Hand-over after the visit to the city tour and rental operator.

They want a seated self-balancing scooter, two-wheeled, ridden sitting or standing. Their customers film, carry bags and wave at each other, so it must be steered without hands. They and their dealers will take 20,000 a year.

**Rider and ride**
- Payload 100 kg. Kerbs and potholes are taken riding straight; allow three times the static weight.
- 700 W rated drive power, at least 15 km/h on the flat, 20 km on a charge, and short ramps of 10 degrees.
- The saddle adjusts by at least 80 mm with one small tool.
- Let go in a turn, it must bring the rider back upright.
- It must stop driving when the rider steps off, and must not drive off on its charging lead.

**Size and mass**
- With the saddle down, it stands in a car boot: 600 mm wide, 350 mm long and 820 mm high at most.
- One person lifts it: 18 kg at most.
- At least 65 mm of ground clearance, also when it pitches 10 degrees.

**Surroundings**
- Rain and puddles, all year.
- The plastic housing round the battery must be of a self-extinguishing grade.

**Given interfaces**
- Tubeless tyre 10 x 2.70-6.5, 254 mm across, which their workshops stock. It must be pumped without taking the wheel apart.
- Their chargers: 67.2 V, 1.5 A, three-pin plug for a 12 mm panel socket.

**Cost**
Parts and assembly should stay under 330 euros.

**Our side**
We are a die-casting and plastics-moulding house with our own machining. We have no paint line for plastics, so mouldings must leave the tool finished. Our welding cell is small and can take one short job per scooter.

**Design reasoning**

### What a 100 kg rider asks for

I allow 16 kg for the machine, so 116 kg rolls.

- Ramp of 10°: 116 × 9.81 × sin 10° × 0.127 m = 25 N m at the two wheels.
- 15 km/h on a 254 mm tyre is 313 rpm.
- Kerb, threefold: 1,710 N on each wheel and 2,940 N on the saddle.
- A 67.2 V charger means 16 lithium cells in series (16 × 4.2 V).

### Where the main choices fall

| Question | Chosen | Loses, and why |
|---|---|---|
| Steering without hands | The saddle column tips sideways 12° each way; the controller runs the wheels at different speeds | A handlebar needs hands. Tilting foot plates need two pivots, and a seated rider's feet carry little weight |
| Drive | Direct-drive hub motors | A geared motor has play where torque reverses, and a balancing machine reverses all the time |
| Column | One cast channel with a moulded front strip | A bent tube needs welded ends at both foot and head, more than our cell can take |
| Chassis | Cast aluminium | Magnesium is lighter, but costs more; with aluminium the scooter comes to an estimated 16.3 of 18 kg |
| Pack | 16 in series, 2 in parallel | A single row holds 130 Wh, or 6.5 Wh/km over 20 km, and gives 22 A, half of what both motors take at their peak |

The column bows forward from a pivot on the deck and comes back over it, to carry the saddle post 55 mm behind the axle. The rider's legs pass either side.

### Bringing a leaning rider back upright

This sizes the steering unit. The steering axis is 199 mm above the floor and the saddle top 735 mm. At 12° the rider tips the column with 981 N × 0.536 m × sin 12° = 109 N m. With the saddle raised by 100 mm it is 130 N m. Both hold for a trunk kept upright over the saddle. A rider who leans with the column has the weight some 0.2 m higher: 981 × 0.736 × sin 12° = 150 N m.

A centring arm hangs 38 mm below the axis between two die springs of 32 × 38 mm and 388 N/mm. Each is preloaded by 1 mm and pressed 8 mm further at full lock: 9 × 388 = 3,490 N, and × 0.038 m = 133 N m. An arm of 24 mm would take less room, but gives (24 sin 12° + 1) × 388 × 0.024 = 56 N m, which leaves the rider lying over.

The housing's centre ribs hold each spring's seat, so the preloads don't cancel: it takes 388 × 0.038 = 15 N m to leave the middle. At full lock the pressed spring is at 9 / 38 = 24 % deflection, under the 25 % for 1.5 million strokes. Wings on the column land on lugs of the housing at 12°.

The arm is behind the rear bearing, so that bearing takes more than the spring force: 3,490 × 134 / 110.5 = 4,230 N sideways, and 1,140 N down from the rider. Together that is 4.4 kN on a 6004, whose static rating is 5.0 kN. The front 6902 takes about 0.8 kN.

Three hardened 8 mm dowels hold column and arm on the shaft. Their holes are reamed through together, because the torque reverses and any play would grow.

### Wheels that are also the motors

Each motor gives 10 N m rated and 24 N m peak at 1.1 N m per ampere, so 22 A at the peak. At 355 rpm it generates 1.1 × 37.2 = 41 V, below a nearly empty pack's 48 V, which leaves voltage for balancing.

The hub casting is rim, motor housing and bearing seat in one. The motor cover carries the second rim flange. Two 6203 bearings run on a fixed 17 mm axle, flattened to 14 mm where the chassis clamps it. With the wheel's middle 51 mm outside the seat, the axle sees 1,710 × 51 / 390 mm³ = 224 MPa; quenched and tempered 42CrMo4 yields near 750.

### Energy under the feet

32 cells × 3.7 V × 2.2 Ah = 260 Wh. Two 22 A cells side by side give 44 A, enough for both motors together at their peak. The pack lies across the middle of the deck in an aluminium tray, with the main board to its left and a little higher.

### The path from saddle to floor

- **Post:** 19.88 mm outside, 12 mm bore, in a slit tube squeezed by a collar. A dog-point screw in a closed groove keeps the saddle straight and ends its travel. At 12° with the saddle up, 204 N × 200 mm gives about 75 MPa at the groove.
- **Column:** a channel with 4.8 mm flanks and a 5.5 mm floor. Ribs zigzag between the flanks, since an open channel twists easily. Under the kerb load, 2,940 N × 160 mm on about 106,000 mm⁴ gives some 120 MPa at the front edges, and about 130 some 30° further up the arc, where the channel is shallower; A380 yields near 160.
- **Chassis:** a ribbed tray, 358 × 170 mm. 1,710 N × 229 mm on about 156,000 mm⁴ gives some 90 MPa at its lower edge.

### Pieces and how 20,000 a year shapes them

| Pieces | Material | Process | What it asks |
|---|---|---|---|
| Chassis, hubs, motor covers, carriers, steering housing, column, head cap | aluminium A380 | die casting, then machined seats | draft, 0.5 mm stock on seats |
| Axles, steering shaft | 42CrMo4 | turning | steps that part the fits |
| Seat tube, post | S355 | turning, chrome | slits and groove milled |
| Centring arm | sintered steel | pressing and sintering | one outline, fork milled |
| Collar | 6061-T6 | forging | drafted both ways |
| Deck shells, bumpers | ABS V0 | injection moulding | 2.5 mm shells, through-coloured |
| Fenders | PC-ABS | injection moulding | draft upward |
| Covers, saddle shell and nose | ABS | injection moulding | surface finished by the tool |
| Saddle pan | PA6-GF30 | injection moulding | deep ribs, rounded roots |
| Saddle pad | integral-skin foam | foamed in a mould | lacquered in the mould |
| Battery tray, heat plate | aluminium 5052-H32 | stamping | even sheet |
| Axle clamps, saddle bracket | C45, S355 | stamping | flat |

The bracket and its sleeve on the post are the only structural weld. The pack's 64 cell ends are spot-welded, a second job that our cell can't take: before release, a pack assembler must be found or a spot welder added. Tyres, valves, stators, magnets, bearings, springs, dowels, cells, management board, switches and sockets are bought.

### Leads and water

Three phase leads of 2.4 mm and one 3.2 mm sensor lead leave each motor through the axle's 8 mm bore, so none shows. The steering housing is a tub: water that runs in beside the column's foot leaves by a 6 mm pipe through the belly. Foam seals the tub to the deck and the shells round each axle.

A membrane switch under each mat senses the feet. A lead from the charge socket tells the controller that a charger is live.

### Building and servicing it

1. Build wheels, pack and steering unit on the bench.
2. Bolt the steering unit to the chassis; fit bumpers and upper shell.
3. Lower the column, set the arm in, push the shaft through from the rear, and press in the dowels. Tighten the front screw and fit the cover over the column's foot.
4. Fit fenders, switches and mats.
5. From below: main board, wheels with their clamps, battery, lower shell.
6. Slide in the saddle, then fit the wheel covers.

Eight screws open the belly for battery, board and wheels. A soft lid in each wheel cover gives access to the valve.

### Check against the brief

| Target | Verdict |
|---|---|
| 100 kg, righted from full lock | To be tested with the saddle down and the trunk upright: 133 against 109 N m, though the 133 becomes about 120 as shaft and pins wind up by an estimated 1.2°. Missed otherwise. Raised, 133 against 130 is too close, and the rider's legs must add about 10 N m. A rider who leans with the column needs about 150 N m even with the saddle down, and must push with the legs too. Before release, a longer arm with closer stops must right the rider at every saddle height, leaning or not, and shaft, pins and the room over the pack be worked out again |
| Threefold load, straight | To be tested. The sums leave room: column about 130 of 160 MPa, rear steering bearing 2,940 × 128.5 / 110.5 = 3.4 of 5.0 kN. No sum covers the friction clamp's grip on a raised post. If it slips, the rider drops up to 100 mm: before release, a positive lock must hold the post against the 2,940 N |
| Steered without hands | Provided: the hips tilt the column, or the thighs against the saddle when standing; both to be tested |
| 700 W; 15 km/h | Met: 2 × 350 W; 17 km/h |
| 10° ramp | Met for short climbs: 25 of 48 N m peak. Rated torque, 20 N m, holds about 8° |
| 20 km | To be tested; 13 Wh/km available |
| 600 × 350 × 820 mm | Met: 528 × about 312 × 735 |
| 18 kg | Not shown: rated 14.5 kg, but the pieces with aluminium castings add up to about 16.3, and the changes due before release come on top; to be weighed with them |
| 65 mm clearance | Met: 85 level, about 73 at 10° pitch |
| Saddle 80 mm, one tool | Met: 100 mm, one hex key |
| Stops without rider; no start on charger | Provided in part: drives cut at walking pace or less once both feet are off; to be tested. A seated rider who lifts both feet would then tip over: before release, a switch under the saddle pad, too stiff for a bag, must keep the drives on. Missed with a charger that has no mains: before release, the plug itself must press a switch |
| Rain | To be tested |
| Self-extinguishing housing | Met: V0 shells and bumpers |
| Tyre, charger | Met: 254 mm tyre on a 6.5 inch rim seat, 165.1 mm across; 16 × 4.2 = 67.2 V through a three-pin 12 mm socket |
| Pumping | Provided through the lid's opening; to be tested with a slim hose |
| 330 euros | Not costed; parts and assembly must be priced before release. Served by passive steering, aluminium instead of magnesium, and castings that combine functions |

A trade-off I accept: column, shaft and arm stay a matched set. Still open is the rear steering bearing: it has only 14 % in hand at full lock, and a hard push against the stops adds to its load. That load must be worked out and tested before release, and a larger bearing fitted if it passes 5.0 kN. The motors are the only brake and feed the pack, so on a full pack the controller must beep and tilt back. That feeds it more, so before release a brake resistor must be added that takes the power of a 10° descent and of a hard stop. The springs' life figures need the supplier's confirmation. The model has none of the changes due before release: it still has the 38 mm arm, the stops at 12° and only a friction clamp to hold the post's height, and it lacks the saddle switch, the switch pressed by the charger's plug and the brake resistor.

design.py (build123d, millimetres) builds the pieces and their assembly, and ends with product, the parts list, where each made piece names the folder of its shop programs. Its other words: bodies: what moves as one, the first standing still; joins: how the copies of a body hold; joints: a tree, each at 0 in the pose drawn; holds_by: the pair that keeps a setting, or hand, or load; stops: copies that meet at the end of a range; followers: pushed along until they touch; rolls: how it runs on the floor; springs: their two ends; cables: drawn only; order: each copy with the way it comes from, and how far; show: about six seconds of the product at work; along: threaded on before the wire is fixed; carries: the load of its use; yearly: how many are made in a year; spec: the ratings, loads, sizes and flows of such a product; drives: what moves each axis; tools: tool points with their payload; balances: it walks, flies, swims or balances; tolerances: datums, sizes and fits that matter, by piece. Part 1 of 4:

FILE: design.py
"""Seated self-balancing scooter. x: along the axle, to the rider's left; y: to the rear; z: up."""
import math
from functools import cache

from build123d import *


WALL = 2.5  # of the moulded covers
SEAM = 0.3  # between covers
STOCK = 0.5  # left on die castings where they are machined
LEAD = 0.5  # chamfer at the mouth of a fitted bore

# Deck
AXLE_Z, TRACK = 127, 458
DECK_X, DECK_Y, DECK_BOW, DECK_CORNER = 186, 126, 780, 18  # half sizes in plan, radius of front and rear, corner radius
DECK_TOP, DECK_WAIST, DECK_LEAN, DECK_EDGE = 184, 139, 5, 5
BELLY = [(139, 0, 0), (125, 0.5, 1.2), (112, 2, 5), (101, 5, 13), (93, 9, 25), (88, 14, 40), (85, 19, 56)]  # height, drawn in along x, along y
BAND_TOP = [(0, 166), (22, 162), (48, 153), (80, 148), (115, 146.5), (150, 149), (195, 156)]  # the bumper's wavy seams: x, z
BAND_FOOT = [(0, 112), (22, 115.5), (48, 124), (80, 130), (112, 131.5), (150, 128.5), (195, 119)]
BAND_END, BAND_END_LEAN = 92, 4  # y, where the bumpers stop; their ends lean so that the shells' moulds shut on a slope
NOSE = [(-97, 26, 217), (-82, 29.5, 221.5), (-66, 33, 224)]  # over the front bearing: y, half width at the axis, top
DIP_R, DIP_Y, DIP_SLOPE = 340, -101, 8  # the hollow in the deck's edge before the nose: radius, where it begins, degrees
FENDER_R, FENDER_RIM = 157, 7
FENDER_WALL, FENDER_HEEL = 4.4, 175.5  # the heel is a rib that stands on the deck
FENDER_SWEEP = [(177, 0.18), (180, 0.48), (187, 0.77), (204, 0.945), (228, 0.995), (256, 0.96)]  # x, share of the height over the deck
FENDER_TOE = [(159, 187), (170, 189)]
FENDER_PLAN = [(161, 102), (180, 100), (196, 93), (216, 80), (236, 64), (246, 38), (249, 0)]

# Column
STEER_Z, POST_Y = 199, 55
FRONT_CENTRE, BACK_CENTRE = (60, 376), (70, 384)  # y, z: the column is deeper at its foot than at its head
ARC_OUT, ARC_SEAM, ARC_IN, ARC_HALF = 201, 192, 159, 23.5
HEAD_SIDE = [(28, 482), (33, 497), (36, 518), (37, 545), (37, 584)]  # radius, z
CAP_TOP, NECK_BLEND = 597, 8
HUMP = [(-64, 34, 226), (-30, 35, 228.5), (5, 35, 229.5), (40, 35, 229), (68, 34, 226), (88, 31.5, 220), (102, 26, 210), (108, 17, 199)]  # y, half width, top
HUMP_FOOT = 185

# Saddle
KEEL_Z, KEEL_SLOPE = 663, -0.19  # the flat underside: its height at y = 0, and its slope
# Round one half of the shell: x, y on the underside; x, y, z on the widest line; bulge between them
SADDLE = [(0, -156, 0, -165, 704, 0), (13, -153, 16, -161, 705, 0), (22, -141, 27, -147, 707, 0), (25, -114, 31, -118, 711, 0), (26, -80, 34, -84, 711, 0),
          (27, -45, 41, -46, 704, 0), (30, -8, 54, -2, 698, 0), (37, 28, 68, 43, 707, 2), (44, 54, 80, 84, 716, 6), (42, 72, 80, 115, 721, 9), (27, 82, 57, 137, 722, 10), (0, 84, 0, 144, 722, 9)]
ROOF = [(-185, 701, 24, 697), (-145, 714, 28, 707), (-105, 724, 32, 712), (-65, 731, 38, 706), (-25, 735, 46, 694), (15, 735, 59, 700), (60, 734, 73, 710), (105, 731, 81, 719), (160, 722, 84, 716)]  # y, top; x, z of the edge
ROOF_FALL = [(0, 0), (0.35, 0.02), (0.62, 0.12), (0.83, 0.5), (1, 1), (1.12, 1.4)]  # shares of the edge's x and of its drop
PAD_SEAM = [(-76, 742), (-67, 723), (-55, 703), (-38, 688), (-15, 685.5)]  # y, z; from there straight to the rear
PAN_Z, PAN_SLOPE = 688, 0.15
PAD_STRIPES = (-20, 2, 24)  # y of three slanted flutes on each flank
GRIP = (-147, -76, 20, 703)  # the pocket under the saddle's nose: from y, to y, half width, ceiling
SHELL_WELLS = [(-45, 675), (17, 670)]  # y, seat of the screws under the saddle
CAP_SCREW_Y = -105
NECK_Z, SCOOP_Z = 639, 676
SPINE_TOP = [(-138, 711), (-105, 718), (-65, 722), (-15, 708), (30, 704), (76, 700)]  # y, z: the pan's backbone, which carries the nose
SPINE_HALF, SPINE_WALL, SPINE_KNEE, CAP_RIBS = 14.5, 3.2, (-73, 706), (-128, -86)  # the knee: y, z where it steps over the grip
PAN_RIBS, PAN_FRONT = (-4, 36, 76, 108), -52  # y of the pan's cross ribs, and of its front edge
SPINE_COVE, RIB_COVE, SHELL_COVE = 1.5, 1, 1.2  # radii in the inside corners of the pan's backbone, of its ribs and of the shell
BRACKET_Z, BRACKET_T, BRACKET_HALF = 673, 5, 30
SLEEVE_D, SLEEVE_L = 28, 14  # under the bracket, it takes the bending off the post's weld
BRACKET_HOLES = [(x, POST_Y + y) for x in (-21, 21) for y in (-19, 21)]
POST_D, POST_BORE, POST_FOOT, POST_TRAVEL = 19.88, 12, 484, 100
GROOVE_W, GROOVE_FLOOR, DOG_POINT = 4.2, 7.4, (4, 3)  # for the guide screw's plain tip, ISO 4753 long dog point
TUBE_D, TUBE_BORE, TUBE_FOOT, TUBE_TOP, TUBE_SLITS = 25, 20, 487, 634, (26, 36)  # slits in front and behind
COLLAR_D, COLLAR_H, COLLAR_BOLT_Y, COLLAR_EAR, COLLAR_BOSS = 31, 16, -20.5, 10.5, 19
COLLAR_SEAT, COLLAR_SPOT = 9.5, 12  # the spot face under the clamp screw, which is done up to 5 N m
COLLAR_Z = TUBE_TOP - COLLAR_H / 2
HEAD_FOOT, HEAD_TOP, HEAD_MOUTH = 483, HEAD_SIDE[-1][1], 68
CAP_SPIGOT, PLATE_T, PLATE_SCREWS = 7, 3, (POST_Y - 18, POST_Y + 18)
COLUMN_SCREWS = (-36, 9.5, 54)  # degrees along the arc
FOOT_Z, FOOT_HUB, FOOT_R, FOOT_PINS = 214, (-66, 28), 15.5, (-52, -14)  # underside of the column, ends and radius of its hub, cross pins
HEEL_Z = 225  # up to here, under the hump cover, the column's heel ends with its hub, clear of the rear bearing's pedestal
COLUMN_WALL, COLUMN_FLOOR = 4.8, 5.5
FOOT_WALL, FOOT_WALL_TO = 5.7, -6  # the flanks are thicker up to this angle of the arc
GUSSETS = [(-44, 21.5), (-35, 21.5), (-26, 20.5), (-2, 19)]  # y, half width: they carry the column's flanks down to its hub
LATTICE_T, LATTICE_BAYS, LATTICE_FOOT = 3.5, (4, 3), 236  # the ribs that zigzag in the column: thickness, bays from screw to screw, lowest crossing
WING_Y, WING_SIZE, LUG_X = 13, (26, 11, 26), 22.5  # the steering's stops; the wing's length, thickness and reach

# Wheel, about its own z, which points outward from the middle of the tyre
TYRE_R, TYRE_WALL, TREAD_PITCHES, TREAD_DEPTH = 127, 4, 14, 1.8
TYRE_ARCS = [(62, 20), (20.5, 90), (17, 145)]  # crown, shoulder and side wall: radius, and the angle at which each ends
TYRE_RIB = (99, 33.5)  # radius, z
RIM_R, RIM_FLANGE_R, RIM_HALF, RIM_FACE = 82.55, 89, 25, 28  # the seat is the standard 6.5 inch rim
DISH = (10.5, 13.5)
WHEEL_BEARING = (17, 40, 12)  # 6203
OUTER_BEARING_Z, INNER_BEARING_Z = 12, -33
ANVIL_WAY = 26  # through the hub's end: the press backs the outer bearing's inner ring there, and then the axle
STACK, POLES, TEETH = (-22, 3), 30, 27
IRON_R, MAGNET_R, STATOR_R, STATOR_BORE_R = (70, 74), 67.5, 67, 46
COIL_R, COIL_OVERHANG = (51, 63.5), 5.5
MOTOR_SCREW_R, COVER_SCREW_R, COVER_SEAT = 78, 68, 26
COVER_FACE = [(0, 34), (30, 33.75), (60, 33)]
COVER_EDGE, TAB_W, TAB_FROM = (76.5, 27.5), 13, 21
HATCH = (24, 62, 10.6)  # under the tab, for the valve's extension hose: from radius, to radius, width
MOTOR_COVER_Z = -34  # its inner face, 2.8 clear of the Hall lead
BEAD_SQUEEZE, BEARING_FLOAT = 0.65, 0.15  # of the tyre's beads, on the radius; end play of a pair of bearings
VALVE_SEAT, VALVE_TILT = (75, 19), 20  # radius, z; it leans out so that a pump fits
CARRIER_HUB, CARRIER_BORE = (-6, 10), 20
AXLE_END, AXLE_FLAT_END, AXLE_FLATS, AXLE_BORE, AXLE_COLLAR = -88, -45, 14, 8, 23
CABLE_FORK_Z, KEY_Z, KEY = -24, 2, (6, 14)  # DIN 6885 key 6 x 6 x 14
CABLE_WAY_D, CABLE_SPOT = 7, (9, 11.5)  # the slanted hole, and the spot face that its drill starts on: diameter, distance from the fork
SUPPORT_RING = (17, 24, 1.5)  # DIN 988, the outer bearing's shoulder
GROMMET = (6.8, 16, 6)  # bore, outside, length
HALL_R, HALL_SPAN, HALL_ANGLES = (50, 65), 90, (-40, 0, 40)  # the latches lie three slots apart
LATCH, LATCH_LEG_R, LATCH_PITCH = (4.1, 1.6, 3), 63.4, 1.27  # TO-92S case
RING_PRESS = 0.02  # bearing seats in light alloy are N7
IRON_PRESS, CARRIER_PRESS, SPIGOT_PLAY, KEYWAY_DEPTH = 0.045, 0.045, 0.03, 2.8  # on the radius; both press seats are knurled
WHEEL_TURN = (34, 195)

# Chassis and what hangs under it
PLATE_Z, PLATE_TOP, FRAME_X, FRAME_Y, FRAME_FOOT = 165, 168, 179, 85, 119.5
CROSS_WALLS, CROSS_FOOT, CABLE_NOTCH = (53, 136.5), 136.4, (-52, 44, 152)  # the notch: y, width, top
CLAMP_PINCH = 0.2  # the axle's flat stands proud of its slot, and the clamp is sprung over it by screws at 12 N m
SEAT_HALF, FACED_HALF, SEAT_FACE = 27, 31.5, AXLE_Z - AXLE_FLATS / 2 + CLAMP_PINCH
CLAMP_BOLTS = [(x, y) for x in (146, 166) for y in (-17.5, 17.5)]
CLAMP_T = 5
SHELL_SCREWS = [(sx * x, sy * y) for x, y in ((54, 110), (157, 96)) for sx in (-1, 1) for sy in (-1, 1)]
FENDER_SCREWS = [(168, y) for y in (-72, -38, 38, 72)]
FOOT_SWITCH, FOOT_LEAD, LEAD_BUSH = (88, 128, 0.8), (145, 50), (7.6, 11)  # a membrane switch under the whole tread; its lead goes down a bush of the shell
MAT_X, MAT_Y, MAT_T, MAT_PEGS = (58, 158), 82, 6, [(x, y) for x in (88, 145) for y in (-73, 73)]
BADGE_Z, BADGE_D, BADGE_FLOOR, BUMPER_SEAT = DECK_WAIST, 44, -120, -90
BUMPER_RIB = (21, 3)  # across the bumper's boss; it is gated on the rib's tip, beside the chassis' pad
LIGHT_Z, LIGHT_Y, LIGHT_SCREWS, LIGHT_WINDOWS = 152, -110, (-16, 16), (-7, 7)
VENT_AT, VENT_D, VENT_SLOTS = (82, 20), 25, (-5, 0, 5)  # under the buzzer, shut by a membrane
BUTTON_X, CHARGE_X, PANEL_Z = 100, -136, 165  # in the rear, the socket where the deck's bow keeps it off the floor in a fall
TETHER_T = 0.8
END_SEAL, END_SEAL_Z = (150, 30, 7), 131  # foam behind the shells' seam at each end, and round the axle
BOARD_T, BOARD_X, BOARD_SIZE, BOARD_Z = 1.6, 93.5, (74, 152), 153
BOARD_HOLES = [(x, y) for x in (-32, 32) for y in (-71, 0, 71)]
HEAT_Z, HEAT_T, HEAT_SCREWS = 156, 2, [(x, y) for x in (-14, 14) for y in (-71, 71)]
BMS_SIZE, BMS_PORTS = (146, 36, 10), {"minus": -43, "plus": -35, "alarm": -20, "charge": 30}  # y of its leads
CELL_D, CELL_L, CELL_PITCH, CELL_COLUMNS, PACK_Z = 18.4, 65, 19.6, 8, 113.5
HOLDER_LIP, HOLDER_DEPTH, HOLDER_H, HOLDER_L, STRIP_T = 1.5, 8, 41.2, 158.8, 0.2
TAP_WAY, STRAP_ROOM, WRAP_T, WRAP_X, PACK_END_T = 6.4, 0.8, 0.3, (-79, 69), 1
LINK_W, LINK_T, LINK_BEND = 15, 0.3, 0.5
TRAY_T, TRAY_HALF, TRAY_SCREWS = 2, 68, [(x, y) for x in (-32, 32) for y in (-91.5, 91.5)]

# Steering unit
FRONT_BEARING, FRONT_BEARING_Y = (15, 28, 7), -77  # 6902
REAR_BEARING, REAR_BEARING_Y = (20, 42, 12), 31  # 6004
BASE_TOP, BASE_BOSS_Z, BASE_SCREWS = 172, 153, [(x, y) for x in (-38, 38) for y in (-68, 31)]
TUB_HALF, TUB_Y, TUB_CORNER, TUB_RIM, TUB_WALL = 50.2, (-100, 115), 12, 175.7, 4.4  # the housing is a tub that catches what runs in beside the hump
GASKET_W, GASKET_T, GASKET_HALF = 6, 8, TUB_HALF + 1  # foam between tub and deck, squeezed to 5.8; its sides pass outside the springs' ends
DRAIN_D, DRAIN_WALL, DRAIN_BEND, DRAIN_X, DRAIN_Y, DRAIN_Z = 6, 0.5, 12, -20, 102.5, (148.3, 92)
BOX_W, BOX_HALF, BOX_FLOOR, BOX_LEAN, BOX_RAMP = 33, 45, 144.8, 1.4, (2, 4)  # the springs are pressed in down the ramps
LEDGE, LEDGE_Y, BOX_COVE = (116, 71, 7), 56.5, 1.5  # across, along, corner radius: it sets the rear bearing and the spring box on the chassis' cross walls
BOX_HAUNCH, BOX_HAUNCH_AT = (14, 12, 3), (44, 43)  # on the tub's floor, at the box's front corners
SHAFT_D, SHAFT_NOSE, SHAFT_COLLAR = 19, -96, (71.5, 86, 26)  # the collar: from y, to y, diameter
REAR_JOURNAL = REAR_BEARING[0] - 0.04  # slides through arm and bearing by hand, and is bonded in the bearing with retaining compound
SHAFT_FLAT = (79, 11)  # from y, height: the jig clocks the shaft's cross holes by it
ARM_Y, ARM_REACH, ARM_T, ARM_W, ARM_TOP, ARM_PIN_Y, HUMP_SCREW_Y = 60.5, 38, 11, 22, 218, 61.5, 64
KNOB_L, FORK_W, FORK_ROOT = 15, 9, ARM_REACH - 1  # the arm's oval knob, and the slot by which it straddles the stop pin, with the centre of its round end
# Red (heavy duty) ISO 10243 die springs, rated for 25 % deflection at 1.5 million strokes and 30 % at most.
# Each is preloaded against the housing's centre ribs, and rights the column under its rider.
SPRING_D, SPRING_BORE, SPRING_FREE, SPRING_RATE = 32, 16, 38, 388
SPRING_SEAT, SEAT_SPIGOT, SEAT_BORE, STOP_PIN = 2.5, (15, 20), 8.2, (8, 100)  # both seats slide, greased, on one DIN 6325 pin, which lies in both end walls of the box
SPRING_L = BOX_HALF - SPRING_SEAT - ARM_T / 2
STEER_RANGE = 12
CROSS_PIN, DOWEL_OVER, DOWEL_LEAD = (8, 32), 0.01, (1.6, 15)  # ISO 8734; the middle of m6; length and angle of a hardened dowel's lead
SENSOR_Y, SENSOR_Z, SENSOR_SCREWS, SENSOR_GROMMET = 82, 181, (-17, 17), (3, 8, 11)  # the grommet: bore, hole, flange
WASHER_Y = -98

# Sockets and terminals: x and y from the middle of the main board
PLUGS = {"battery": (30.5, 15), "left hall": (21, 18), "right hall": (21, -18), "steering": (31, -20), "button": (31, -9.5),
         "left foot": (21, 5.5), "right foot": (21, -5.5), "front light": (13.5, -21), "rear light": (13.5, 21), "alarm": (6, 13.5), "charger": (0, 24.9)}
BRIDGES, PHASE_Y, TERMINAL_H, POLE_PITCH = (-17, 0, 17), 62, 10, 7.2
HALL_PADS, HALL_PAD_R = (-7.5, -4.5, -1.5, 1.5, 4.5, 7.5), 52.8
SENSOR_PLUG, SOCKET_H, SOCKET_HEIGHTS = 6.5, 5.8, {"battery": 16.1, "alarm": 4.2}  # behind the middle of its board; heights of the sockets
POWER_D, PHASE_D, HALL_D, PAIR_D, TAP_D, STRAP_T = 4, 2.4, 3.2, 2.5, 1.3, 0.4  # 4 and 1.5 mm2, six and two cores, 0.35 mm2, taped copper 15 x 0.3
PHASE_PLACES, HALL_PLACE = [(-2.15, 0.1), (0, 1.3), (2.15, 0.1)], (0, -1.75)  # in the axle's bore

# Fits and sizes that follow from these: the axle
SEAT_R, CARRIER_SEAT_R = WHEEL_BEARING[0] / 2, CARRIER_BORE / 2 + 0.025
AXLE_TIP, AXLE_STEP = OUTER_BEARING_Z + WHEEL_BEARING[2], OUTER_BEARING_Z - SUPPORT_RING[2]
AXLE_SIDE = [(SEAT_R - 0.55, AXLE_END), (SEAT_R - 0.05, AXLE_END + 0.5), (SEAT_R - 0.05, INNER_BEARING_Z - 2), (SEAT_R, INNER_BEARING_Z - 1), (SEAT_R, INNER_BEARING_Z + WHEEL_BEARING[2]),
             (AXLE_COLLAR / 2, INNER_BEARING_Z + WHEEL_BEARING[2]), (AXLE_COLLAR / 2, CARRIER_HUB[0]), (CARRIER_SEAT_R, CARRIER_HUB[0]), (CARRIER_SEAT_R, AXLE_STEP - 0.3),
             (CARRIER_SEAT_R - 0.3, AXLE_STEP), (SEAT_R, AXLE_STEP), (SEAT_R, AXLE_TIP - 0.5), (SEAT_R - 0.5, AXLE_TIP)]
KEYWAY_FLOOR = CARRIER_BORE / 2 - 3.5
AXLE_BORE_END = CABLE_FORK_Z + 2

# Deck, boards and battery
CLAMP_X = (CLAMP_BOLTS[0][0] + CLAMP_BOLTS[-1][0]) / 2
CLAMP_SIZE = (42, 58, 6)  # along the axle, across it, corner radius
NOSE_HOLE, PANEL_HOLE = 20.5, 12.2
WELL_SEAT, END_SEAL_HOLE = PLATE_Z - WALL, AXLE_FLATS - 1
MAT_MIDDLE, FOOT_LEADS = sum(MAT_X) / 2, [FOOT_LEAD, (-FOOT_LEAD[0], -FOOT_LEAD[1])]
LIGHT_SIZE, SENSOR_SIZE = (42, 12), (42, 22)
SENSOR_SHIFT = 6  # the board's middle lies so far behind its screws
HEAT_SIZE, STANDOFF_D, HEAT_NOTCH = (76, 156, 4), 4.2, (16, 21, 3)  # the notch keeps the plate 4 clear of the battery plug's pins
GAP_PAD, GAP_PAD_Y = (52, 16, 3.5), 49.5  # squeezed to 3
COLUMNS = [(k - (CELL_COLUMNS - 1) / 2) * CELL_PITCH for k in range(CELL_COLUMNS)]
LAYERS = (-CELL_PITCH / 2, CELL_PITCH / 2)
STRIP_W, STRIP_END_W, STRIP_H = CELL_PITCH + 9, 9, CELL_PITCH + 8
PACK_FOAM, PACK_FOAM_AT = (20, 100, 3), (58, 25)
TAP_WAYS = [y + CELL_PITCH / 2 for y in COLUMNS[:-1]]  # between each four cells, through holders and strips
PACK_X, PACK_END = 2 * HOLDER_LIP + CELL_L, (HOLDER_L + 2 * STRAP_ROOM, HOLDER_H, 6)
LINK_X, LINK_Y, LINK_TIP = HOLDER_LIP + CELL_L + STRIP_T, HOLDER_L / 2 + 0.2, COLUMNS[-1] - 3  # its inside, and the ends of its legs
BARRIER = (HOLDER_L - 2, STRIP_H + 2, 0.5)  # between the two blocks, and behind the management board
BARRIER_HOLES = [(y, TAP_WAY) for y in TAP_WAYS] + [(y, 3) for y in (COLUMNS[0], COLUMNS[-1])]
LEAD_HOLES = [(y, PAIR_D + 0.3 if name == "alarm" else POWER_D + 0.3) for name, y in BMS_PORTS.items()]
TRAY_FLOOR, TRAY_IN, TRAY_BEND, TRAY_EDGE = PACK_Z - HOLDER_H / 2 - WRAP_T - TRAY_T, PACK_END[0] / 2 + WRAP_T + 0.2, 2, 98.5

# Steering unit, column and saddle
FRONT_STOP, REAR_STOP = FRONT_BEARING_Y + FRONT_BEARING[2], REAR_BEARING_Y
PEDESTALS = [(FRONT_BEARING_Y, FRONT_STOP + 2.2, FRONT_BEARING[1] / 2 + 3.5), (REAR_STOP - 2, REAR_STOP + REAR_BEARING[2], REAR_BEARING[1] / 2 + 3.6)]  # from y, to y, radius
SPRING_Z = STEER_Z - ARM_REACH
FULL_LOCK = math.radians(STEER_RANGE)
SEAT_TRAVEL = ARM_REACH * math.sin(FULL_LOCK) + math.hypot(ARM_T * math.cos(FULL_LOCK), KNOB_L * math.sin(FULL_LOCK)) / 2 - ARM_T / 2
DRAIN_FROM, SENSOR_LEAD_Y = ARM_Y + BOX_W / 2, SENSOR_Y + SENSOR_SHIFT + SENSOR_PLUG
SHAFT_SIDE = [(FRONT_BEARING[0] / 2 - 0.5, SHAFT_NOSE), (FRONT_BEARING[0] / 2, SHAFT_NOSE + 0.5), (FRONT_BEARING[0] / 2, FRONT_STOP), (SHAFT_D / 2 - 0.32, FRONT_STOP), (SHAFT_D / 2 - 0.02, FRONT_STOP + 0.3),
              (SHAFT_D / 2 - 0.02, FOOT_HUB[1] + 1), (REAR_JOURNAL / 2, FOOT_HUB[1] + 2), (REAR_JOURNAL / 2, SHAFT_COLLAR[0]), (SHAFT_COLLAR[2] / 2, SHAFT_COLLAR[0]),
              (SHAFT_COLLAR[2] / 2, SHAFT_COLLAR[1] - 0.5), (SHAFT_COLLAR[2] / 2 - 0.5, SHAFT_COLLAR[1])]
SHAFT_THREAD, MAGNET_FLOOR = 19, SHAFT_COLLAR[2] / 2 - 3.2
SPACER_L, SPACER_D = FRONT_BEARING_Y - WASHER_Y, 19
STOP_PIN_ENTRY, STOP_PIN_HOLE = STOP_PIN[0] + 0.03, STOP_PIN[0] - 0.03  # the pin slips through the right wall and is pressed into the left one
CROSS_PIN_HOLE = CROSS_PIN[0] - 0.01  # column, shaft and arm are reamed together, and stay a set
ARM_FRONT, ARM_BORE, ARM_HUB_R, ARM_NECK = REAR_BEARING_Y + REAR_BEARING[2] + BEARING_FLOAT, REAR_BEARING[0], CROSS_PIN[1] / 2, 25.6
HUMP_WALL = 2.2
CAP_R, CAP_FOOT = HEAD_MOUTH / 2 + 0.045, HEAD_TOP - CAP_SPIGOT
CAP_BORE = TUBE_D + 0.12  # slips over the seat tube, and is bonded
END_PLATE_D, SUNK_D = 52, 6.8
TUBE_R, TUBE_L, TUBE_SEAT_TOP = TUBE_D / 2 + 0.035, TUBE_TOP - TUBE_FOOT, TUBE_FOOT + 16
COLLAR_BORE, COLLAR_SLIT = 2 * TUBE_R + 0.04, 3
POST_L = BRACKET_Z + BRACKET_T - POST_FOOT
GROOVE_Z = (COLLAR_Z - POST_TRAVEL - POST_FOOT + 0.15, COLLAR_Z - POST_FOOT - 0.15)  # centres of its round ends
BRACKET_HOLE, SLEEVE_BORE = 20.2, POST_D - 0.04
PAN_T, PAN_SEAT = 3, BRACKET_Z + BRACKET_T + 5
GUIDE_SCREW_L = 30


# ---------------------------------------------------------------- outer bodies

def both_sides(half):
    """Points (x, ...) from the centre line outward, completed to the other side."""
    return [(-p[0], *p[1:]) for p in half[:0:-1]] + list(half)


def closed(*parts):
    """One wire from edges and points, joined by straight lines."""
    edges, ends = [], []
    for part in parts:
        a, b = (part @ 0, part @ 1) if isinstance(part, Edge) else (Vector(part), Vector(part))
        if ends and (ends[-1] - a).length > 1e-6:
            edges.append(Edge.make_line(ends[-1], a))
        edges += [part] if isinstance(part, Edge) else []
        ends += [a, b]
    return Wire(edges + ([Edge.make_line(ends[-1], ends[0])] if (ends[-1] - ends[0]).length > 1e-6 else []))


def curve(points, **how):
    return Edge.make_spline([Vector(p) for p in points], **how)


def even_curve(points, **how):
    """A spline with one step of its parameter to each point, so that the sections of a loft match."""
    return curve(points, parameters=[float(k) for k in range(len(points))], **how)


def even_ring(half):
    """A closed outline from its half, which begins and ends on the centre plane."""
    points = half[::-1] + [Vector(-p.X, p.Y, p.Z) for p in half[1:-1]]
    return Wire([curve(points, periodic=True, parameters=[float(k) for k in range(len(points) + 1)])])


def beside(points, gap):
    """A plane row of points, moved to its right by gap."""
    out = []
    for k, (u, v) in enumerate(points):
        a, b = points[max(k - 1, 0)], points[min(k + 1, len(points) - 1)]
        run = math.dist(a, b)
        out.append((u + gap * (b[1] - a[1]) / run, v - gap * (b[0] - a[0]) / run))
    return out


def even(rows, count):
    """So many rows at even steps, on smooth curves through the given ones: a loft through few or uneven sections bulges."""
    steps = [math.dist(a, b) for a, b in zip(rows, rows[1:])]
    rates = [[(v - u) / h for u, v in zip(a, b)] for a, b, h in zip(rows, rows[1:], steps)]
    slopes = [rates[0], *([2 * p * q / (p + q) if p * q > 0 else 0 for p, q in zip(a, b)] for a, b in zip(rates, rates[1:])), rates[-1]]
    out = []
    for i in range(count):
        s, k = i * sum(steps) / (count - 1), 0
        while k < len(steps) - 1 and s > steps[k]:
            s, k = s - steps[k], k + 1
        t, h = s / steps[k], steps[k]
        out.append(tuple((1 + 2 * t) * (1 - t) ** 2 * a + t * (1 - t) ** 2 * h * p + t * t * (3 - 2 * t) * b + t * t * (t - 1) * h * q
                         for a, b, p, q in zip(rows[k], rows[k + 1], slopes[k], slopes[k + 1])))
    return out


def slab(x0, x1, y0, y1, z0, z1):
    return Solid.make_box(x1 - x0, y1 - y0, z1 - z0, Plane((x0, y0, z0)))


def deck_plan(z, in_x=0.0, in_y=0.0, inset=0.0):
    """The deck's outline: bowed front and rear, round corners, straight ends."""
    half_x, half_y, r = DECK_X - in_x - inset, DECK_Y - in_y - inset, DECK_CORNER - inset + in_x / 2
    bow, cx = DECK_BOW - inset, half_x - r
    turn = math.asin(cx / (bow - r))
    cy, mid = half_y - bow + (bow - r) * math.cos(turn), (math.pi / 2 - turn) / 2
    corner = [(half_x, cy), (cx + r * math.cos(mid), cy + r * math.sin(mid)), (cx + r * math.sin(turn), cy + r * math.cos(turn))]
    edges = []
    for s in (1, -1):
        a, b = [(s * x, s * y, z) for x, y in corner], [(-s * x, s * y, z) for x, y in corner[::-1]]
        edges += [Edge.make_three_point_arc(*a), Edge.make_three_point_arc(a[2], (0, s * half_y, z), b[0]), Edge.make_three_point_arc(*b)]
    return closed(*edges)


@cache
def deck_top(inset=0.0):
    """The deck above its waist."""
    lean = math.tan(math.radians(DECK_LEAN))
    with BuildPart() as body:
        loft([Face(deck_plan(z, inset=inset + lean * (z - DECK_WAIST))) for z in (DECK_WAIST - 4, PANEL_Z, DECK_TOP - inset)])
        fillet(body.edges().group_by(Axis.Z)[-1], DECK_EDGE - inset)
    return body.part


@cache
def belly(inset=0.0):
    """The deck below its waist."""
    rows = even([(153, -0.5, -0.6), *BELLY], 14)
    side = beside([(in_y, z) for z, _, in_y in rows], -inset)
    side[-1] = (side[-1][0], rows[-1][0] + inset)
    return Solid.make_loft([deck_plan(z, row[1], in_y - inset, inset) for row, (in_y, z) in zip(rows, side)])


@cache
def band_body(inset=0.0):
    """The bumpers' surface, which joins belly and top without a crease."""
    rows = [(101, 5, 13), (112, 2, 5), (125, 0.5, 1.2), (139, 0.1, 0.1), (153, 1.1, 1.1), (166, 2.3, 2.3), (178, 3.4, 3.4)]
    return Solid.make_loft([deck_plan(*row, inset) for row in even(rows, 12)])


def before_band_end(end):
    """All that lies in front of the bumper's ends, which reach furthest at the waist."""
    rise = 100
    y = -end - rise * math.tan(math.radians(BAND_END_LEAN))
    outline = [(-end, DECK_WAIST), (y, DECK_WAIST + rise), (-200, DECK_WAIST + rise), (-200, DECK_WAIST - rise), (y, DECK_WAIST - rise)]
    return Solid.extrude(Face(closed(*[(-260, *point) for point in outline])), (520, 0, 0))


@cache
def band_window(grow=0.0, end=BAND_END):
    """What the front bumper takes of the deck's side."""
    def outline(y, more):
        top, foot = ([(x, y, z + s * (grow + more)) for x, z in both_sides(wave)] for wave, s in ((BAND_TOP, 1), (BAND_FOOT, -1)))
        return closed(even_curve(top), even_curve(foot[::-1]))
    return Solid.make_loft([outline(-180, -1.1), outline(1 - end, 0.6)], ruled=True) & before_band_end(end)


@cache
def nose_body(inset=0.0):
    """The bell-shaped rise of the deck over the front steering bearing."""
    def section(y, half, top):
        rise = top - STEER_Z
        side = [(0, top), (0.42 * half, STEER_Z + 0.88 * rise), (0.78 * half, STEER_Z + 0.48 * rise), (half, STEER_Z - 1), (half + 6, DECK_TOP + 5), (half + 18, DECK_TOP - 1)]
        side = beside(both_sides(side), inset)
        return closed(even_curve([(x, y + (z - STEER_Z) * 0.04 * (y < -90), z) for x, z in side]))
    return Solid.make_loft([section(y + inset * (k == 0) + inset * (k == 2), half, top) for k, (y, half, top) in enumerate(NOSE)])


@cache
def fender_sheet(top=0.0, under=FENDER_RIM):
    """A layer of the fender's surface, between two depths under its top."""
    def section(y):
        rise = AXLE_Z + math.sqrt(FENDER_R ** 2 - y * y) - DECK_TOP
        line = FENDER_TOE + [(x, DECK_TOP + share * rise) for x, share in FENDER_SWEEP]
        steps = [0, 11, 24, 44, 66, 88, 110, 138]
        faces = [curve([(x, y, z) for x, z in beside(line, top)], parameters=steps)]
        if under is None:
            return closed(faces[0], (line[-1][0], y, 150), (line[0][0], y, 150))
        return closed(faces[0], curve([(x, y, z) for x, z in beside(line, under)], parameters=steps).reversed())
    return Solid.make_loft([section(y) for y in range(-108, 109, 18)])


def fender_plan(inset=0.0, lean=0.02):
    """The fender's outline in plan, as a body with draft."""
    def outline(z):
        rim = beside(FENDER_PLAN + [(x, -y) for x, y in FENDER_PLAN[-2::-1]], inset + lean * (z - DECK_TOP - 50))
        return closed(even_curve([(FENDER_PLAN[0][0] + inset if k in (0, len(rim) - 1) else x, y, z) for k, (x, y) in enumerate(rim)]))
    return Solid.make_loft([outline(160), outline(300)], ruled=True)


def round_arc(centre, *outline, first=-88, last=88):
    """A section swept along an arc of the column, from an outline of points (x, radius), and of lists of them for curves."""
    y, z = centre
    parts = [curve([(x, y - r, z) for x, r in p]) if isinstance(p, list) else (p[0], y - p[1], z) for p in outline]
    axis = Axis((0, y, z), (-1, 0, 0))
    return Solid.revolve(Face(closed(*parts)).rotate(axis, first), last - first, axis)


def arc_disc(radius):
    """All that lies within a radius of the centre of the column's front."""
    return Solid.make_cylinder(radius, 120, Plane((-60, *FRONT_CENTRE), z_dir=(1, 0, 0)))


def arc_back(wall=0.0, floor=0.0, **span):
    """The cast back of the column, a full U with a faint ridge on the parting line; with a wall, the channel in it."""
    half, r, lean = ARC_HALF - wall, ARC_IN + floor, 1 + wall / 3
    side = [(half + 0.2 * lean, ARC_OUT + 15), (half - 0.1 * lean, ARC_OUT - 3), (half - 1.2 * lean, r + 22 - floor), (half - 3 * lean ** 0.6, r + 9.5 - floor / 2), (half * 0.58, r + 2.6), (half * 0.28, r + 0.6), (0, r)]
    return round_arc(BACK_CENTRE, side, [(-x, r) for x, r in side[::-1]], **span)


def arc_front(inset=0.0, under=0.0, **span):
    """The crowned front strip of the column."""
    half, top, foot = ARC_HALF - inset, ARC_OUT - inset, ARC_SEAM + SEAM - under
    return round_arc(FRONT_CENTRE, both_sides([(0, top), (0.45 * half, top - 0.9), (0.82 * half, top - 3.7), (half, foot)]), **span)


def about_post(*outline):
    """A body turned about the saddle post from an outline of points (radius, z), and of lists of them for curves."""
    parts = [curve([(r, POST_Y, z) for r, z in p]) if isinstance(p, list) else (p[0], POST_Y, p[1]) for p in outline]
    return Solid.revolve(Face(closed(*parts)), 360, Axis((0, POST_Y, 0), (0, 0, 1))).rotate(Axis((0, POST_Y, 0), (0, 0, 1)), 90)


@cache
def hump_body(inset=0.0):
    """The rounded foot of the column."""
    def section(y, half, top):
        turns = [math.radians(a) for a in (90, 72, 52, 32, 14)]
        side = [((half - 1) * math.cos(t) ** 0.85 * (t < 1.5), HUMP_FOOT + 6 + (top - HUMP_FOOT - 6) * math.sin(t) ** 0.85) for t in turns] + [(half, HUMP_FOOT - 3 - inset)]
        lean = 0.03 - 0.15 * (y - HUMP[0][0]) / (HUMP[-1][0] - HUMP[0][0])
        return closed(even_curve([(x, y + lean * (z - HUMP_FOOT), z) for x, z in both_sides(side)]))
    rows = even(HUMP, 20)
    tops, sides = beside([(y, top) for y, _, top in rows], inset), beside([(y, half) for y, half, _ in rows], inset)
    rows = [(a[0], b[1], a[1]) for a, b in zip(tops, sides)]
    rows[0], rows[-1] = (HUMP[0][0] - inset, *rows[0][1:]), (HUMP[-1][0] - inset, *rows[-1][1:])
    return Solid.make_loft([section(*row) for row in rows])


def keel(y):
    return KEEL_Z + KEEL_SLOPE * y


@cache
def saddle_hull(inset=0.0):
    """The saddle's flanks, which flare from the flat underside up past the widest line."""
    rows, rings = SADDLE + [(-a, b, -c, *rest) for a, b, c, *rest in SADDLE[-2:0:-1]], ([], [], [])
    for k, (x0, y0, x1, y1, z1, bulge) in enumerate(SADDLE):
        before, after, z0 = rows[k - 1], rows[k + 1], keel(y0)
        out = Vector(after[3] + after[1] - before[3] - before[1], before[2] + before[0] - after[2] - after[0]).normalized()
        rise = Vector(x1 - x0, y1 - y0, z1 - z0)
        thick = inset * math.hypot(1, rise.dot(out) / rise.Z)
        for ring, z in zip(rings, (z0, (z0 + 740) / 2, 740)):
            t = (z - z0) / rise.Z
            point = Vector(x0, y0, z0) + rise * t + out * (4 * bulge * t * (1 - t) - thick)
            ring.append(point if ring is not rings[0] else point + rise * (inset / rise.Z))
    rings[0][:] = [Vector(p.X, p.Y, keel(p.Y) + inset) for p in rings[0]]
    return Solid.make_loft([even_ring(ring) for ring in rings])


@cache
def saddle_roof(inset=0.0):
    """All that lies under the top of the saddle."""
    def section(y, top, edge_x, edge_z):
        side = beside(both_sides([(f * edge_x, top - (top - edge_z) * drop) for f, drop in ROOF_FALL]), inset)
        reach = side[-1][0] + 30
        return closed(even_curve([(x, y, z) for x, z in side]), (reach, y, 625), (-reach, y, 625))
    return Solid.make_loft([section(*row) for row in even(ROOF, 18)])


def pan_level(y):
    return PAN_Z + PAN_SLOPE * y


def over_seam(gap=0.0):
    """All that lies above and behind the seam between the saddle's shell and its pad."""
    line = beside(PAD_SEAM, -gap)
    line[-1] = (PAD_SEAM[-1][0], pan_level(PAD_SEAM[-1][0]) + gap)
    ramp = curve([(-140, y, z) for y, z in line], tangents=[(0, 0.42, -0.9), (0, 1, PAN_SLOPE)])
    return Solid.extrude(Face(closed(ramp, (-140, 200, pan_level(200) + gap), (-140, 200, 790), (-140, line[0][0], 790))), (280, 0, 0))


# ---------------------------------------------------------------- features

def turned(*outline):
    """A body about z from an outline of points (radius, z), and of lists of them for curves."""
    parts = [curve([(r, 0, z) for r, z in p]) if isinstance(p, list) else (p[0], 0, p[1]) for p in outline]
    return Solid.revolve(Face(closed(*parts)), 360, Axis.Z)


def peg(d0, d1, z0, z1):
    """A pin, boss or cored hole with draft."""
    return turned((0, z0), (d0 / 2, z0), (d1 / 2, z1), (0, z1))


def bore(d, z0, z1):
    """A drilled, reamed or bored hole."""
    return peg(d, d, z0, z1)


def seat_bore(d, mouth, floor):
    """A fitted bore with a lead-in at its mouth."""
    out = math.copysign(1, mouth - floor)
    return turned((0, floor), (d / 2, floor), (d / 2, mouth - out * LEAD), (d / 2 + LEAD + 1, mouth + out), (0, mouth + out))


def pad(w, l, z0, z1, lean, r=0.0):
    """A rib or pocket, w by l at z0, whose sides lean in by so many degrees toward z1."""
    def outline(z, less):
        face = Face.make_rect(w - 2 * less, l - 2 * less, Plane.XY.offset(z))
        return (face.fillet_2d(max(r - less, 0.3), face.vertices()) if r else face).outer_wire()
    return Solid.make_loft([outline(z0, 0), outline(z1, abs(z1 - z0) * math.tan(math.radians(lean)))], ruled=True)


PITCH = {3: 0.5, 4: 0.7, 5: 0.8, 6: 1, 8: 1.25, 10: 1.5}
TAP_DRILL = {3: 2.5, 4: 3.3, 5: 4.2, 6: 5, 8: 6.8, 10: 8.5}


def tapped(d, depth):
    """A blind tapped hole that goes down from z = 0, drilled three pitches deeper."""
    r, end = TAP_DRILL[d] / 2, depth + 3 * PITCH[d]
    return turned((0, 0.5), (d / 2, 0.5), (d / 2, -depth), (r, -depth), (r, -end), (0, -end - 0.6 * r))


def facing(point, way):
    """A place whose z points that way."""
    return Location(Plane(point, x_dir=(0, 1, 0) if abs(way[0]) > 0.9 else Vector(0, 0, 1).cross(Vector(way)) if way[0] else (1, 0, 0), z_dir=way))


UP, DOWN, FRONT, REAR, LEFT, RIGHT = (0, 0, 1), (0, 0, -1), (0, -1, 0), (0, 1, 0), (1, 0, 0), (-1, 0, 0)
HALF_TURN = Rot(0, 0, 180)
SIDES = (Location(), HALF_TURN)


# ---------------------------------------------------------------- standard and bought parts

def make_screw(kind, d, length):
    """ISO 4762 cap, ISO 7380 button, ISO 10642 countersunk, ISO 7045 pan or thread-forming screw."""
    r, tip = d / 2, min(0.12 * d, 0.6)
    shank = [(0, -length), (0.1 * d, -length), (r, 0.8 * d - length)] if kind == "tapping" else [(0, -length), (r - tip, -length), (r, tip - length)]
    if kind == "cap":
        wide, high = {4: 3.5, 6: 5, 8: 6.5}[d], d
        head = [(r, 0), (wide, 0), (wide, 0.9 * d), (wide - 0.1 * d, d)]
    elif kind == "sunk":
        head, high = [(r, -0.62 * d), (1.12 * d, 0)], 0
    else:
        wide, high = {"button": ({4: 3.8, 5: 4.75, 10: 8.75}.get(d), 0.55 * d), "pan": (2.8, 2.4), "tapping": (0.945 * d, 0.83 * d)}[kind]
        head = [(r, 0), (wide, 0), [(wide, (0.15 if kind == "button" else 0.45) * high), (0.78 * wide, 0.72 * high), (0.45 * wide, high)]]
    with BuildPart() as screw:
        add(turned(*shank, *head, (0, high)))
        with BuildSketch(Plane.XY.offset(high)):
            if kind in ("pan", "tapping"):
                Rectangle(0.85 * d, 0.2 * d)
                Rectangle(0.2 * d, 0.85 * d)
            else:
                RegularPolygon(d * (0.39 if kind == "cap" else 0.3), 6, major_radius=False)
        extrude(amount=-d * (0.55 if kind == "cap" else 0.35), mode=Mode.SUBTRACT)
    return screw.part


def make_guide_screw():
    with BuildPart() as screw:
        add(make_screw("cap", 6, GUIDE_SCREW_L))
        with Locations((0, 0, -GUIDE_SCREW_L)):
            add(make_ring(DOG_POINT[0], 8, DOG_POINT[1]), mode=Mode.SUBTRACT)
    return screw.part


def make_ring(hole, outside, high):
    """A washer, or a ring of a ball bearing."""
    with BuildPart() as ring:
        with BuildSketch():
            Circle(outside / 2)
            Circle(hole / 2, mode=Mode.SUBTRACT)
        extrude(amount=high)
    return ring.part


def make_bearing(hole, outside, width):
    """The inner and the outer ring."""
    race = hole + 0.32 * (outside - hole)
    return make_ring(hole, race, width), make_ring(race + 0.5, outside, width)


def make_nut(d, flats, high):
    with BuildPart() as nut:
        with BuildSketch():
            RegularPolygon(flats / 2, 6, major_radius=False)
            Circle(d / 2, mode=Mode.SUBTRACT)
        extrude(amount=high)
    return nut.part


def make_pin(d, length):
    """A disc magnet."""
    with BuildPart() as pin:
        Cylinder(d / 2, length, align=(Align.CENTER, Align.CENTER, Align.MIN))
        chamfer(pin.edges().filter_by(GeomType.CIRCLE), min(0.6, length / 15))
    return pin.part


def make_dowel(d, length):
    """Hardened and ground; the end with the lead, on z = 0, goes in first."""
    r, (lead, angle) = (d + DOWEL_OVER) / 2, DOWEL_LEAD
    with BuildPart() as pin:
        with BuildSketch(Plane.XZ):
            Polygon((0, 0), (r - lead * math.tan(math.radians(angle)), 0), (r, lead), (r, length), (0, length), align=None)
        revolve(axis=Axis.Z)
        fillet(pin.edges().filter_by(GeomType.CIRCLE).sort_by(Axis.Z)[-1], 0.6)
    return pin.part


def make_key():
    with BuildPart() as key:
        with BuildSketch():
            SlotOverall(KEY[1], KEY[0], rotation=90)
        extrude(amount=KEY[0])
    return key.part


def make_cell():
    r = CELL_D / 2
    with BuildPart() as cell:
        add(turned((0, 0), (r - 0.4, 0), (r, 0.5), (r, CELL_L - 1.7), (r - 0.4, CELL_L - 1.2), (3.3, CELL_L - 1.2), (3.3, CELL_L), (0, CELL_L)))
    return cell.part


def make_foot_switch():
    """A sealed, self-adhesive membrane switch that closes wherever it is trodden."""
    with BuildPart() as switch:
        with BuildSketch():
            RectangleRounded(*FOOT_SWITCH[:2], 10)
        extrude(amount=FOOT_SWITCH[2])
    return switch.part


def make_vent():
    with BuildPart() as vent:
        Cylinder(VENT_D / 2, 0.4, align=(Align.CENTER, Align.CENTER, Align.MIN))
    return vent.part


def make_sensor_grommet():
    (hole, neck, flange), wall = (d / 2 for d in SENSOR_GROMMET), BASE_TOP - PLATE_TOP
    with BuildPart() as grommet:
        add(turned((hole, -2), (neck - 0.5, -2), (neck + 0.6, 0), (neck, 0), (neck, wall), (flange, wall), (flange - 1, wall + 1.5), (hole, wall + 1.5)))
    return grommet.part

def make_power_button():
    """A 12 mm sealed push button."""
    with BuildPart() as button:
        add(turned((0, -18), (5, -18), (5, -12), (6, -12), (6, 0), (7, 0), (7, 0.7), (6.2, 1.5), (4.6, 1.5), (4.6, 1), (4.4, 1), (4.4, 1.8), (0, 1.8)))
        with Locations((-2.5, 0, -20.5), (2.5, 0, -20.5)):
            Box(0.5, 2.2, 5)
    return button.part


def make_charge_socket():
    """GX12 panel socket with three pins; the panel's back lies on z = 0."""
    with BuildPart() as socket:
        add(turned((0, -6.5), (6, -6.5), (6, -2), (7.5, -2), (7.5, 0), (6, 0), (6, 9.5), (4.8, 9.5), (4.8, 1), (0, 1)))
        with PolarLocations(2.7, 3, start_angle=30):
            with Locations((0, 0, -1.25)):
                Cylinder(0.5, 17.5)
    return socket.part


def make_socket_cap():
    """Its strap ends in a ring, which lies on z = 0 under the socket's nut."""
    foot = TETHER_T + 2
    with BuildPart() as cap:
        add(Pos(0, 0, foot) * turned((5.8, 0), (7.4, 0), (7.2, 5), (6.4, 5.8), (0, 5.8), (0, 4.3), (5.8, 4.3)))
        add(make_ring(12.1, 17, TETHER_T))
        with BuildSketch(Plane.YZ):
            with Locations((-7, 3)):
                SlotOverall(16, 6)
                SlotOverall(16 - 2 * TETHER_T, 6 - 2 * TETHER_T, mode=Mode.SUBTRACT)
            with Locations((-7, 3)):
                Rectangle(16, 8, align=(Align.MIN, Align.CENTER), mode=Mode.SUBTRACT)
        extrude(amount=2, both=True)
    return cap.part


def make_hall_latch():
    """Its face lies on y = 0; its legs point down, and are cranked toward the axle."""
    w, t, h = LATCH
    crank = STATOR_R - 0.2 - LATCH_LEG_R - t / 2
    line = [(-t / 2, 0), (-t / 2, -0.9), (-t / 2 - crank, -0.9 - crank), (-t / 2 - crank, -COIL_OVERHANG - BOARD_T - 0.7)]
    with BuildPart() as latch:
        Box(w, t, h, align=(Align.CENTER, Align.MAX, Align.MIN))
        with BuildSketch(*[Plane.YZ.offset(k * LATCH_PITCH) for k in (-1, 0, 1)]):
            Polygon(*[(y - 0.2, z) for y, z in line], *[(y + 0.2, z) for y, z in line[::-1]], align=None)
        extrude(amount=0.2, both=True)
    return latch.part


def make_bms():
    """The pack's management board, with its heat spreader, fuse and lead blocks."""
    length, wide, high = BMS_SIZE
    with BuildPart() as bms:
        with BuildSketch():
            RectangleRounded(length, wide, 2)
        extrude(amount=BOARD_T)
        for x0, x1, w, h in ((-68, -52, 12, 7), (-48, -14, 14, high), (-10, 20, 30, 6), (24, 36, 14, high), (42, 68, 24, 3.5)):
            add(slab(x0, x1, -w / 2, w / 2, BOARD_T, h))
    return bms.part


# ---------------------------------------------------------------- wheel and hub motor

def tyre_wall(depth, count=3):
    """The arcs of the tyre's section from one side to the other, so deep under its skin."""
    def toward(angle):
        return Vector(math.cos(math.radians(angle)), 0, math.sin(math.radians(angle)))
    start, begin, rows = Vector(TYRE_R, 0, 0), 0, []
    for radius, end in TYRE_ARCS[:count]:
        centre = start - toward(begin) * radius
        rows.append([centre + toward(a) * (radius - depth) for a in (begin, (begin + end) / 2, end)])
        start, begin = centre + toward(end) * radius, end
    far = [[Vector(p.X, 0, -p.Z) for p in row[::-1]] for row in rows[::-1]]
    return [Edge.make_three_point_arc(*row) for row in far[:-1] + [[far[-1][0], rows[0][0], rows[0][2]]] + rows[1:]]


def backward(edges):
    return [edge.reversed() for edge in edges[::-1]]


def make_tyre():
    bead, lip, toe = RIM_HALF - 3.4, RIM_FLANGE_R + 0.3, RIM_R - BEAD_SQUEEZE
    tread = Solid.revolve(Face(closed(*tyre_wall(-1, 2), *backward(tyre_wall(TREAD_DEPTH, 2)))).rotate(Axis.Z, -30), 60, Axis.Z)
    strokes = [[(-20, 6.5), (-1, 11), (17, 28)], [(4, 4), (10, 9), (15, 15)], [(17, 9), (28.5, 18), (38, 29)]]  # one pitch of the pattern: round the tyre, across it
    grooves = []
    for side, shift in ((1, 0), (-1, 180 / TREAD_PITCHES)):
        for line in strokes:
            rim = [Edge.make_three_point_arc(*[(90, u, side * z) for u, z in beside(row, 1.2)]) for row in (line, line[::-1])]
            grooves += [g.rotate(Axis.Z, shift) for g in (Solid.extrude(Face(closed(*rim)), (45, 0, 0)) & tread).solids()]
    section = closed((toe, 0, -RIM_HALF), (lip, 0, -RIM_HALF), *tyre_wall(0), (lip, 0, RIM_HALF), (toe, 0, RIM_HALF), (toe, 0, bead), (lip + 2, 0, bead),
                     *backward(tyre_wall(TYRE_WALL)), (lip + 2, 0, -bead), (toe, 0, -bead))
    with BuildPart() as tyre:
        revolve(Face(section).rotate(Axis.Z, -11), axis=Axis.Z)
        add(make_ring(2 * TYRE_R - 2.4, 2 * TYRE_R + 4, 1.6).translate((0, 0, -0.8)), mode=Mode.SUBTRACT)
        for z in (-TYRE_RIB[1], TYRE_RIB[1]):  # the rib round each side wall
            with Locations((0, 0, z)):
                Torus(TYRE_RIB[0], 1.1)
        with PolarLocations(0, TREAD_PITCHES):
            add(grooves, mode=Mode.SUBTRACT)
    return tyre.part


def make_valve():
    with BuildPart() as valve:
        add(turned((1, -5), (3, -5), (3, 0), (4, 0), (4, 3), (3.8, 3), (3.8, 9), (4.4, 9), (4.4, 17.5), (3, 19), (0, 19), (0, 12), (1, 12)))
    return valve.part


VALVE_AT = Pos(VALVE_SEAT[0], 0, VALVE_SEAT[1]) * Rot(0, VALVE_TILT - 90, 0)


def hub_casting():
    floor, seat = OUTER_BEARING_Z + WHEEL_BEARING[2], WHEEL_BEARING[1] / 2
    inner, end, way = COVER_EDGE[0] + 0.6, -RIM_HALF - STOCK, ANVIL_WAY / 2
    with BuildPart() as hub:
        add(turned((way + 0.1, floor + 1.2), (16.6, floor + 1.2), (17, floor - STOCK), (seat - 1, floor - STOCK), (seat - 0.4, DISH[0]), (78, DISH[0]), (79, DISH[0] - 1), (79.9, end),
                   (RIM_R - 0.3, end), (RIM_R + 0.3, RIM_HALF), (RIM_FLANGE_R, RIM_HALF), (RIM_FLANGE_R - 0.2, RIM_FACE - 0.8), (RIM_FLANGE_R - 1, RIM_FACE), (inner + 1.3, RIM_FACE), (inner + 0.6, RIM_FACE - 0.7),
                   (inner - 0.1, DISH[1] + 1), (inner - 1.1, DISH[1]), (25.5, DISH[1]), (24.2, DISH[1] + 1.3), (23.8, RIM_FACE - 1), (22.8, RIM_FACE), (way, RIM_FACE)))
        for start, width in ((30, 8.2), (0, 3)):  # lands that carry the back iron; the wide ones take the motor cover's screws
            ends = [Face.make_rect(81 - r, w, Plane(((81 + r) / 2, 0, z))).outer_wire() for r, w, z in ((IRON_R[1] - STOCK, width, end), (IRON_R[1] - 1, width + 0.9, DISH[0] + 1))]
            with PolarLocations(0, 6, start_angle=start):
                add(Solid.make_loft(ends, ruled=True))
        with PolarLocations(COVER_SCREW_R, 6, start_angle=30):  # bosses for the wheel cover, each on a spoke
            add(peg(9.4, 8.6, DISH[1] - 1, COVER_SEAT - 2))
            with Locations((-16.5, 0, 0)):
                add(pad(57, 3.4, DISH[1] - 1, 21, 2))
            add(peg(2.5, 2.9, DISH[1] + 1, COVER_SEAT - 2), mode=Mode.SUBTRACT)
        with PolarLocations(MOTOR_SCREW_R, 6, start_angle=30):
            add(peg(2.9, 2.6, end, end + 8), mode=Mode.SUBTRACT)
        add(Pos(inner - 4) * pad(12, 9.6, DISH[1] - 1, COVER_SEAT - 2.8, 2) & VALVE_AT * slab(-20, 20, -20, 20, -20, 0))  # the valve's boss
    return hub.part


def make_hub():
    seat, floor, r = (WHEEL_BEARING[1] - RING_PRESS) / 2, OUTER_BEARING_Z + WHEEL_BEARING[2], IRON_R[1]
    with BuildPart() as hub:
        add(hub_casting())
        add(turned((0, -30), (90, -30), (90, -RIM_HALF), (r + 0.5, -RIM_HALF), (r, 0.5 - RIM_HALF), (r, STACK[1]), (0, STACK[1])), mode=Mode.SUBTRACT)
        add(turned((0, 9), (seat + 0.5, 9), (seat + 0.5, DISH[0]), (seat, DISH[0] + 0.5), (seat, floor), (0, floor)), mode=Mode.SUBTRACT)
        with PolarLocations(MOTOR_SCREW_R, 6, start_angle=30):
            with Locations(facing((0, 0, -RIM_HALF), DOWN)):
                add(tapped(4, 11), mode=Mode.SUBTRACT)
        with PolarLocations(COVER_SCREW_R, 6, start_angle=30):
            with Locations((0, 0, COVER_SEAT - 2)):
                add(tapped(4, 8), mode=Mode.SUBTRACT)
        add(VALVE_AT * bore(6, -13, 1), mode=Mode.SUBTRACT)
    return hub.part


def motor_cover_casting():
    seat, z, face = WHEEL_BEARING[1] / 2, INNER_BEARING_Z, STOCK - RIM_HALF
    mouth, lip, inner = z + WHEEL_BEARING[2], STACK[0] - 0.2, MOTOR_COVER_Z
    with BuildPart() as cover:
        add(turned((9.5, inner - 3), (67, inner - 3), (73.3, -RIM_FACE), (RIM_FLANGE_R - 1, -RIM_FACE), (RIM_FLANGE_R - 0.2, 0.8 - RIM_FACE), (RIM_FLANGE_R, face),
                   (IRON_R[1] + 0.6, face), (IRON_R[1] + 0.4, lip), (70.5, lip), (70.2, -27.5), (65.5, inner), (25.6, inner), (24.4, inner + 1.2), (23.8, mouth), (seat - 0.4, mouth),
                   (seat - 1, z + STOCK), (17, z + STOCK), (16.6, z - 1), (9.7, z - 1)))
        with PolarLocations(MOTOR_SCREW_R, 6, start_angle=30):
            add(peg(4.5, 4.9, -RIM_FACE, face), mode=Mode.SUBTRACT)
    return cover.part


def make_motor_cover():
    seat, z, r = (WHEEL_BEARING[1] - RING_PRESS) / 2, INNER_BEARING_Z, IRON_R[1] - SPIGOT_PLAY
    mouth, lip = z + WHEEL_BEARING[2], STACK[0] - 0.2
    with BuildPart() as cover:
        add(motor_cover_casting())
        add(turned((r - 0.5, lip), (r, lip - 0.5), (r, -RIM_HALF), (92, -RIM_HALF), (92, lip)), mode=Mode.SUBTRACT)
        add(turned((0, z - BEARING_FLOAT), (seat, z - BEARING_FLOAT), (seat, mouth - 0.5), (seat + 0.5, mouth), (0, mouth)), mode=Mode.SUBTRACT)
    return cover.part


def make_back_iron():
    inner, outer, (z0, z1) = IRON_R[0], IRON_R[1] + IRON_PRESS, STACK
    with BuildPart() as iron:
        with BuildSketch(Plane.XZ):
            Polygon((inner, z0), (outer, z0), (outer, z1 - 0.5), (outer - 0.5, z1), (inner, z1), align=None)
        revolve(axis=Axis.Z)
    return iron.part


def make_magnet():
    with BuildPart() as magnet:
        with BuildSketch(Plane.XZ):
            with Locations((MAGNET_R, STACK[0])):
                Rectangle(IRON_R[0] - 0.03 - MAGNET_R, STACK[1] - STACK[0], align=Align.MIN)
        revolve(axis=Axis.Z, revolution_arc=360 / POLES - 0.6)
    return magnet.part


def make_stator_core():
    with BuildPart() as core:
        with BuildSketch(Plane.XY.offset(STACK[0])):
            Circle(STATOR_R)
            Circle(STATOR_R - 2.5, mode=Mode.SUBTRACT)
            with PolarLocations(STATOR_R, TEETH, start_angle=90):
                Rectangle(8, 2.4, mode=Mode.SUBTRACT)
            with Locations(*[Rot(0, 0, angle) * Pos(0, STATOR_R - 0.2) for angle in HALL_ANGLES]):  # notches for the Hall latches
                Rectangle(LATCH[0] + 0.1, 2 * LATCH[1], mode=Mode.SUBTRACT)
            with PolarLocations((STATOR_R + STATOR_BORE_R) / 2, TEETH, start_angle=90 + 180 / TEETH):
                Rectangle(STATOR_R - STATOR_BORE_R - 3, 6)
            Circle(STATOR_BORE_R + 4)
            Circle(STATOR_BORE_R, mode=Mode.SUBTRACT)
        extrude(amount=STACK[1] - STACK[0])
    return core.part


def make_winding():
    high, mid = STACK[1] - STACK[0], sum(STACK) / 2
    with BuildPart() as coil:
        with BuildSketch(Plane((COIL_R[0], 0, mid), x_dir=(0, 1, 0), z_dir=(1, 0, 0))):
            RectangleRounded(11, high + 2 * COIL_OVERHANG, 4)
            Rectangle(6, high, mode=Mode.SUBTRACT)
        extrude(amount=COIL_R[1] - COIL_R[0])
    with BuildPart() as winding:
        with PolarLocations(0, TEETH, start_angle=90 + 180 / TEETH):
            add(coil.part)
        with Locations((0, 0, STACK[0] - 4)):  # the jumpers from coil to coil
            add(make_ring(2 * COIL_R[0] - 5, 2 * COIL_R[0] + 2, 3))
    return winding.part
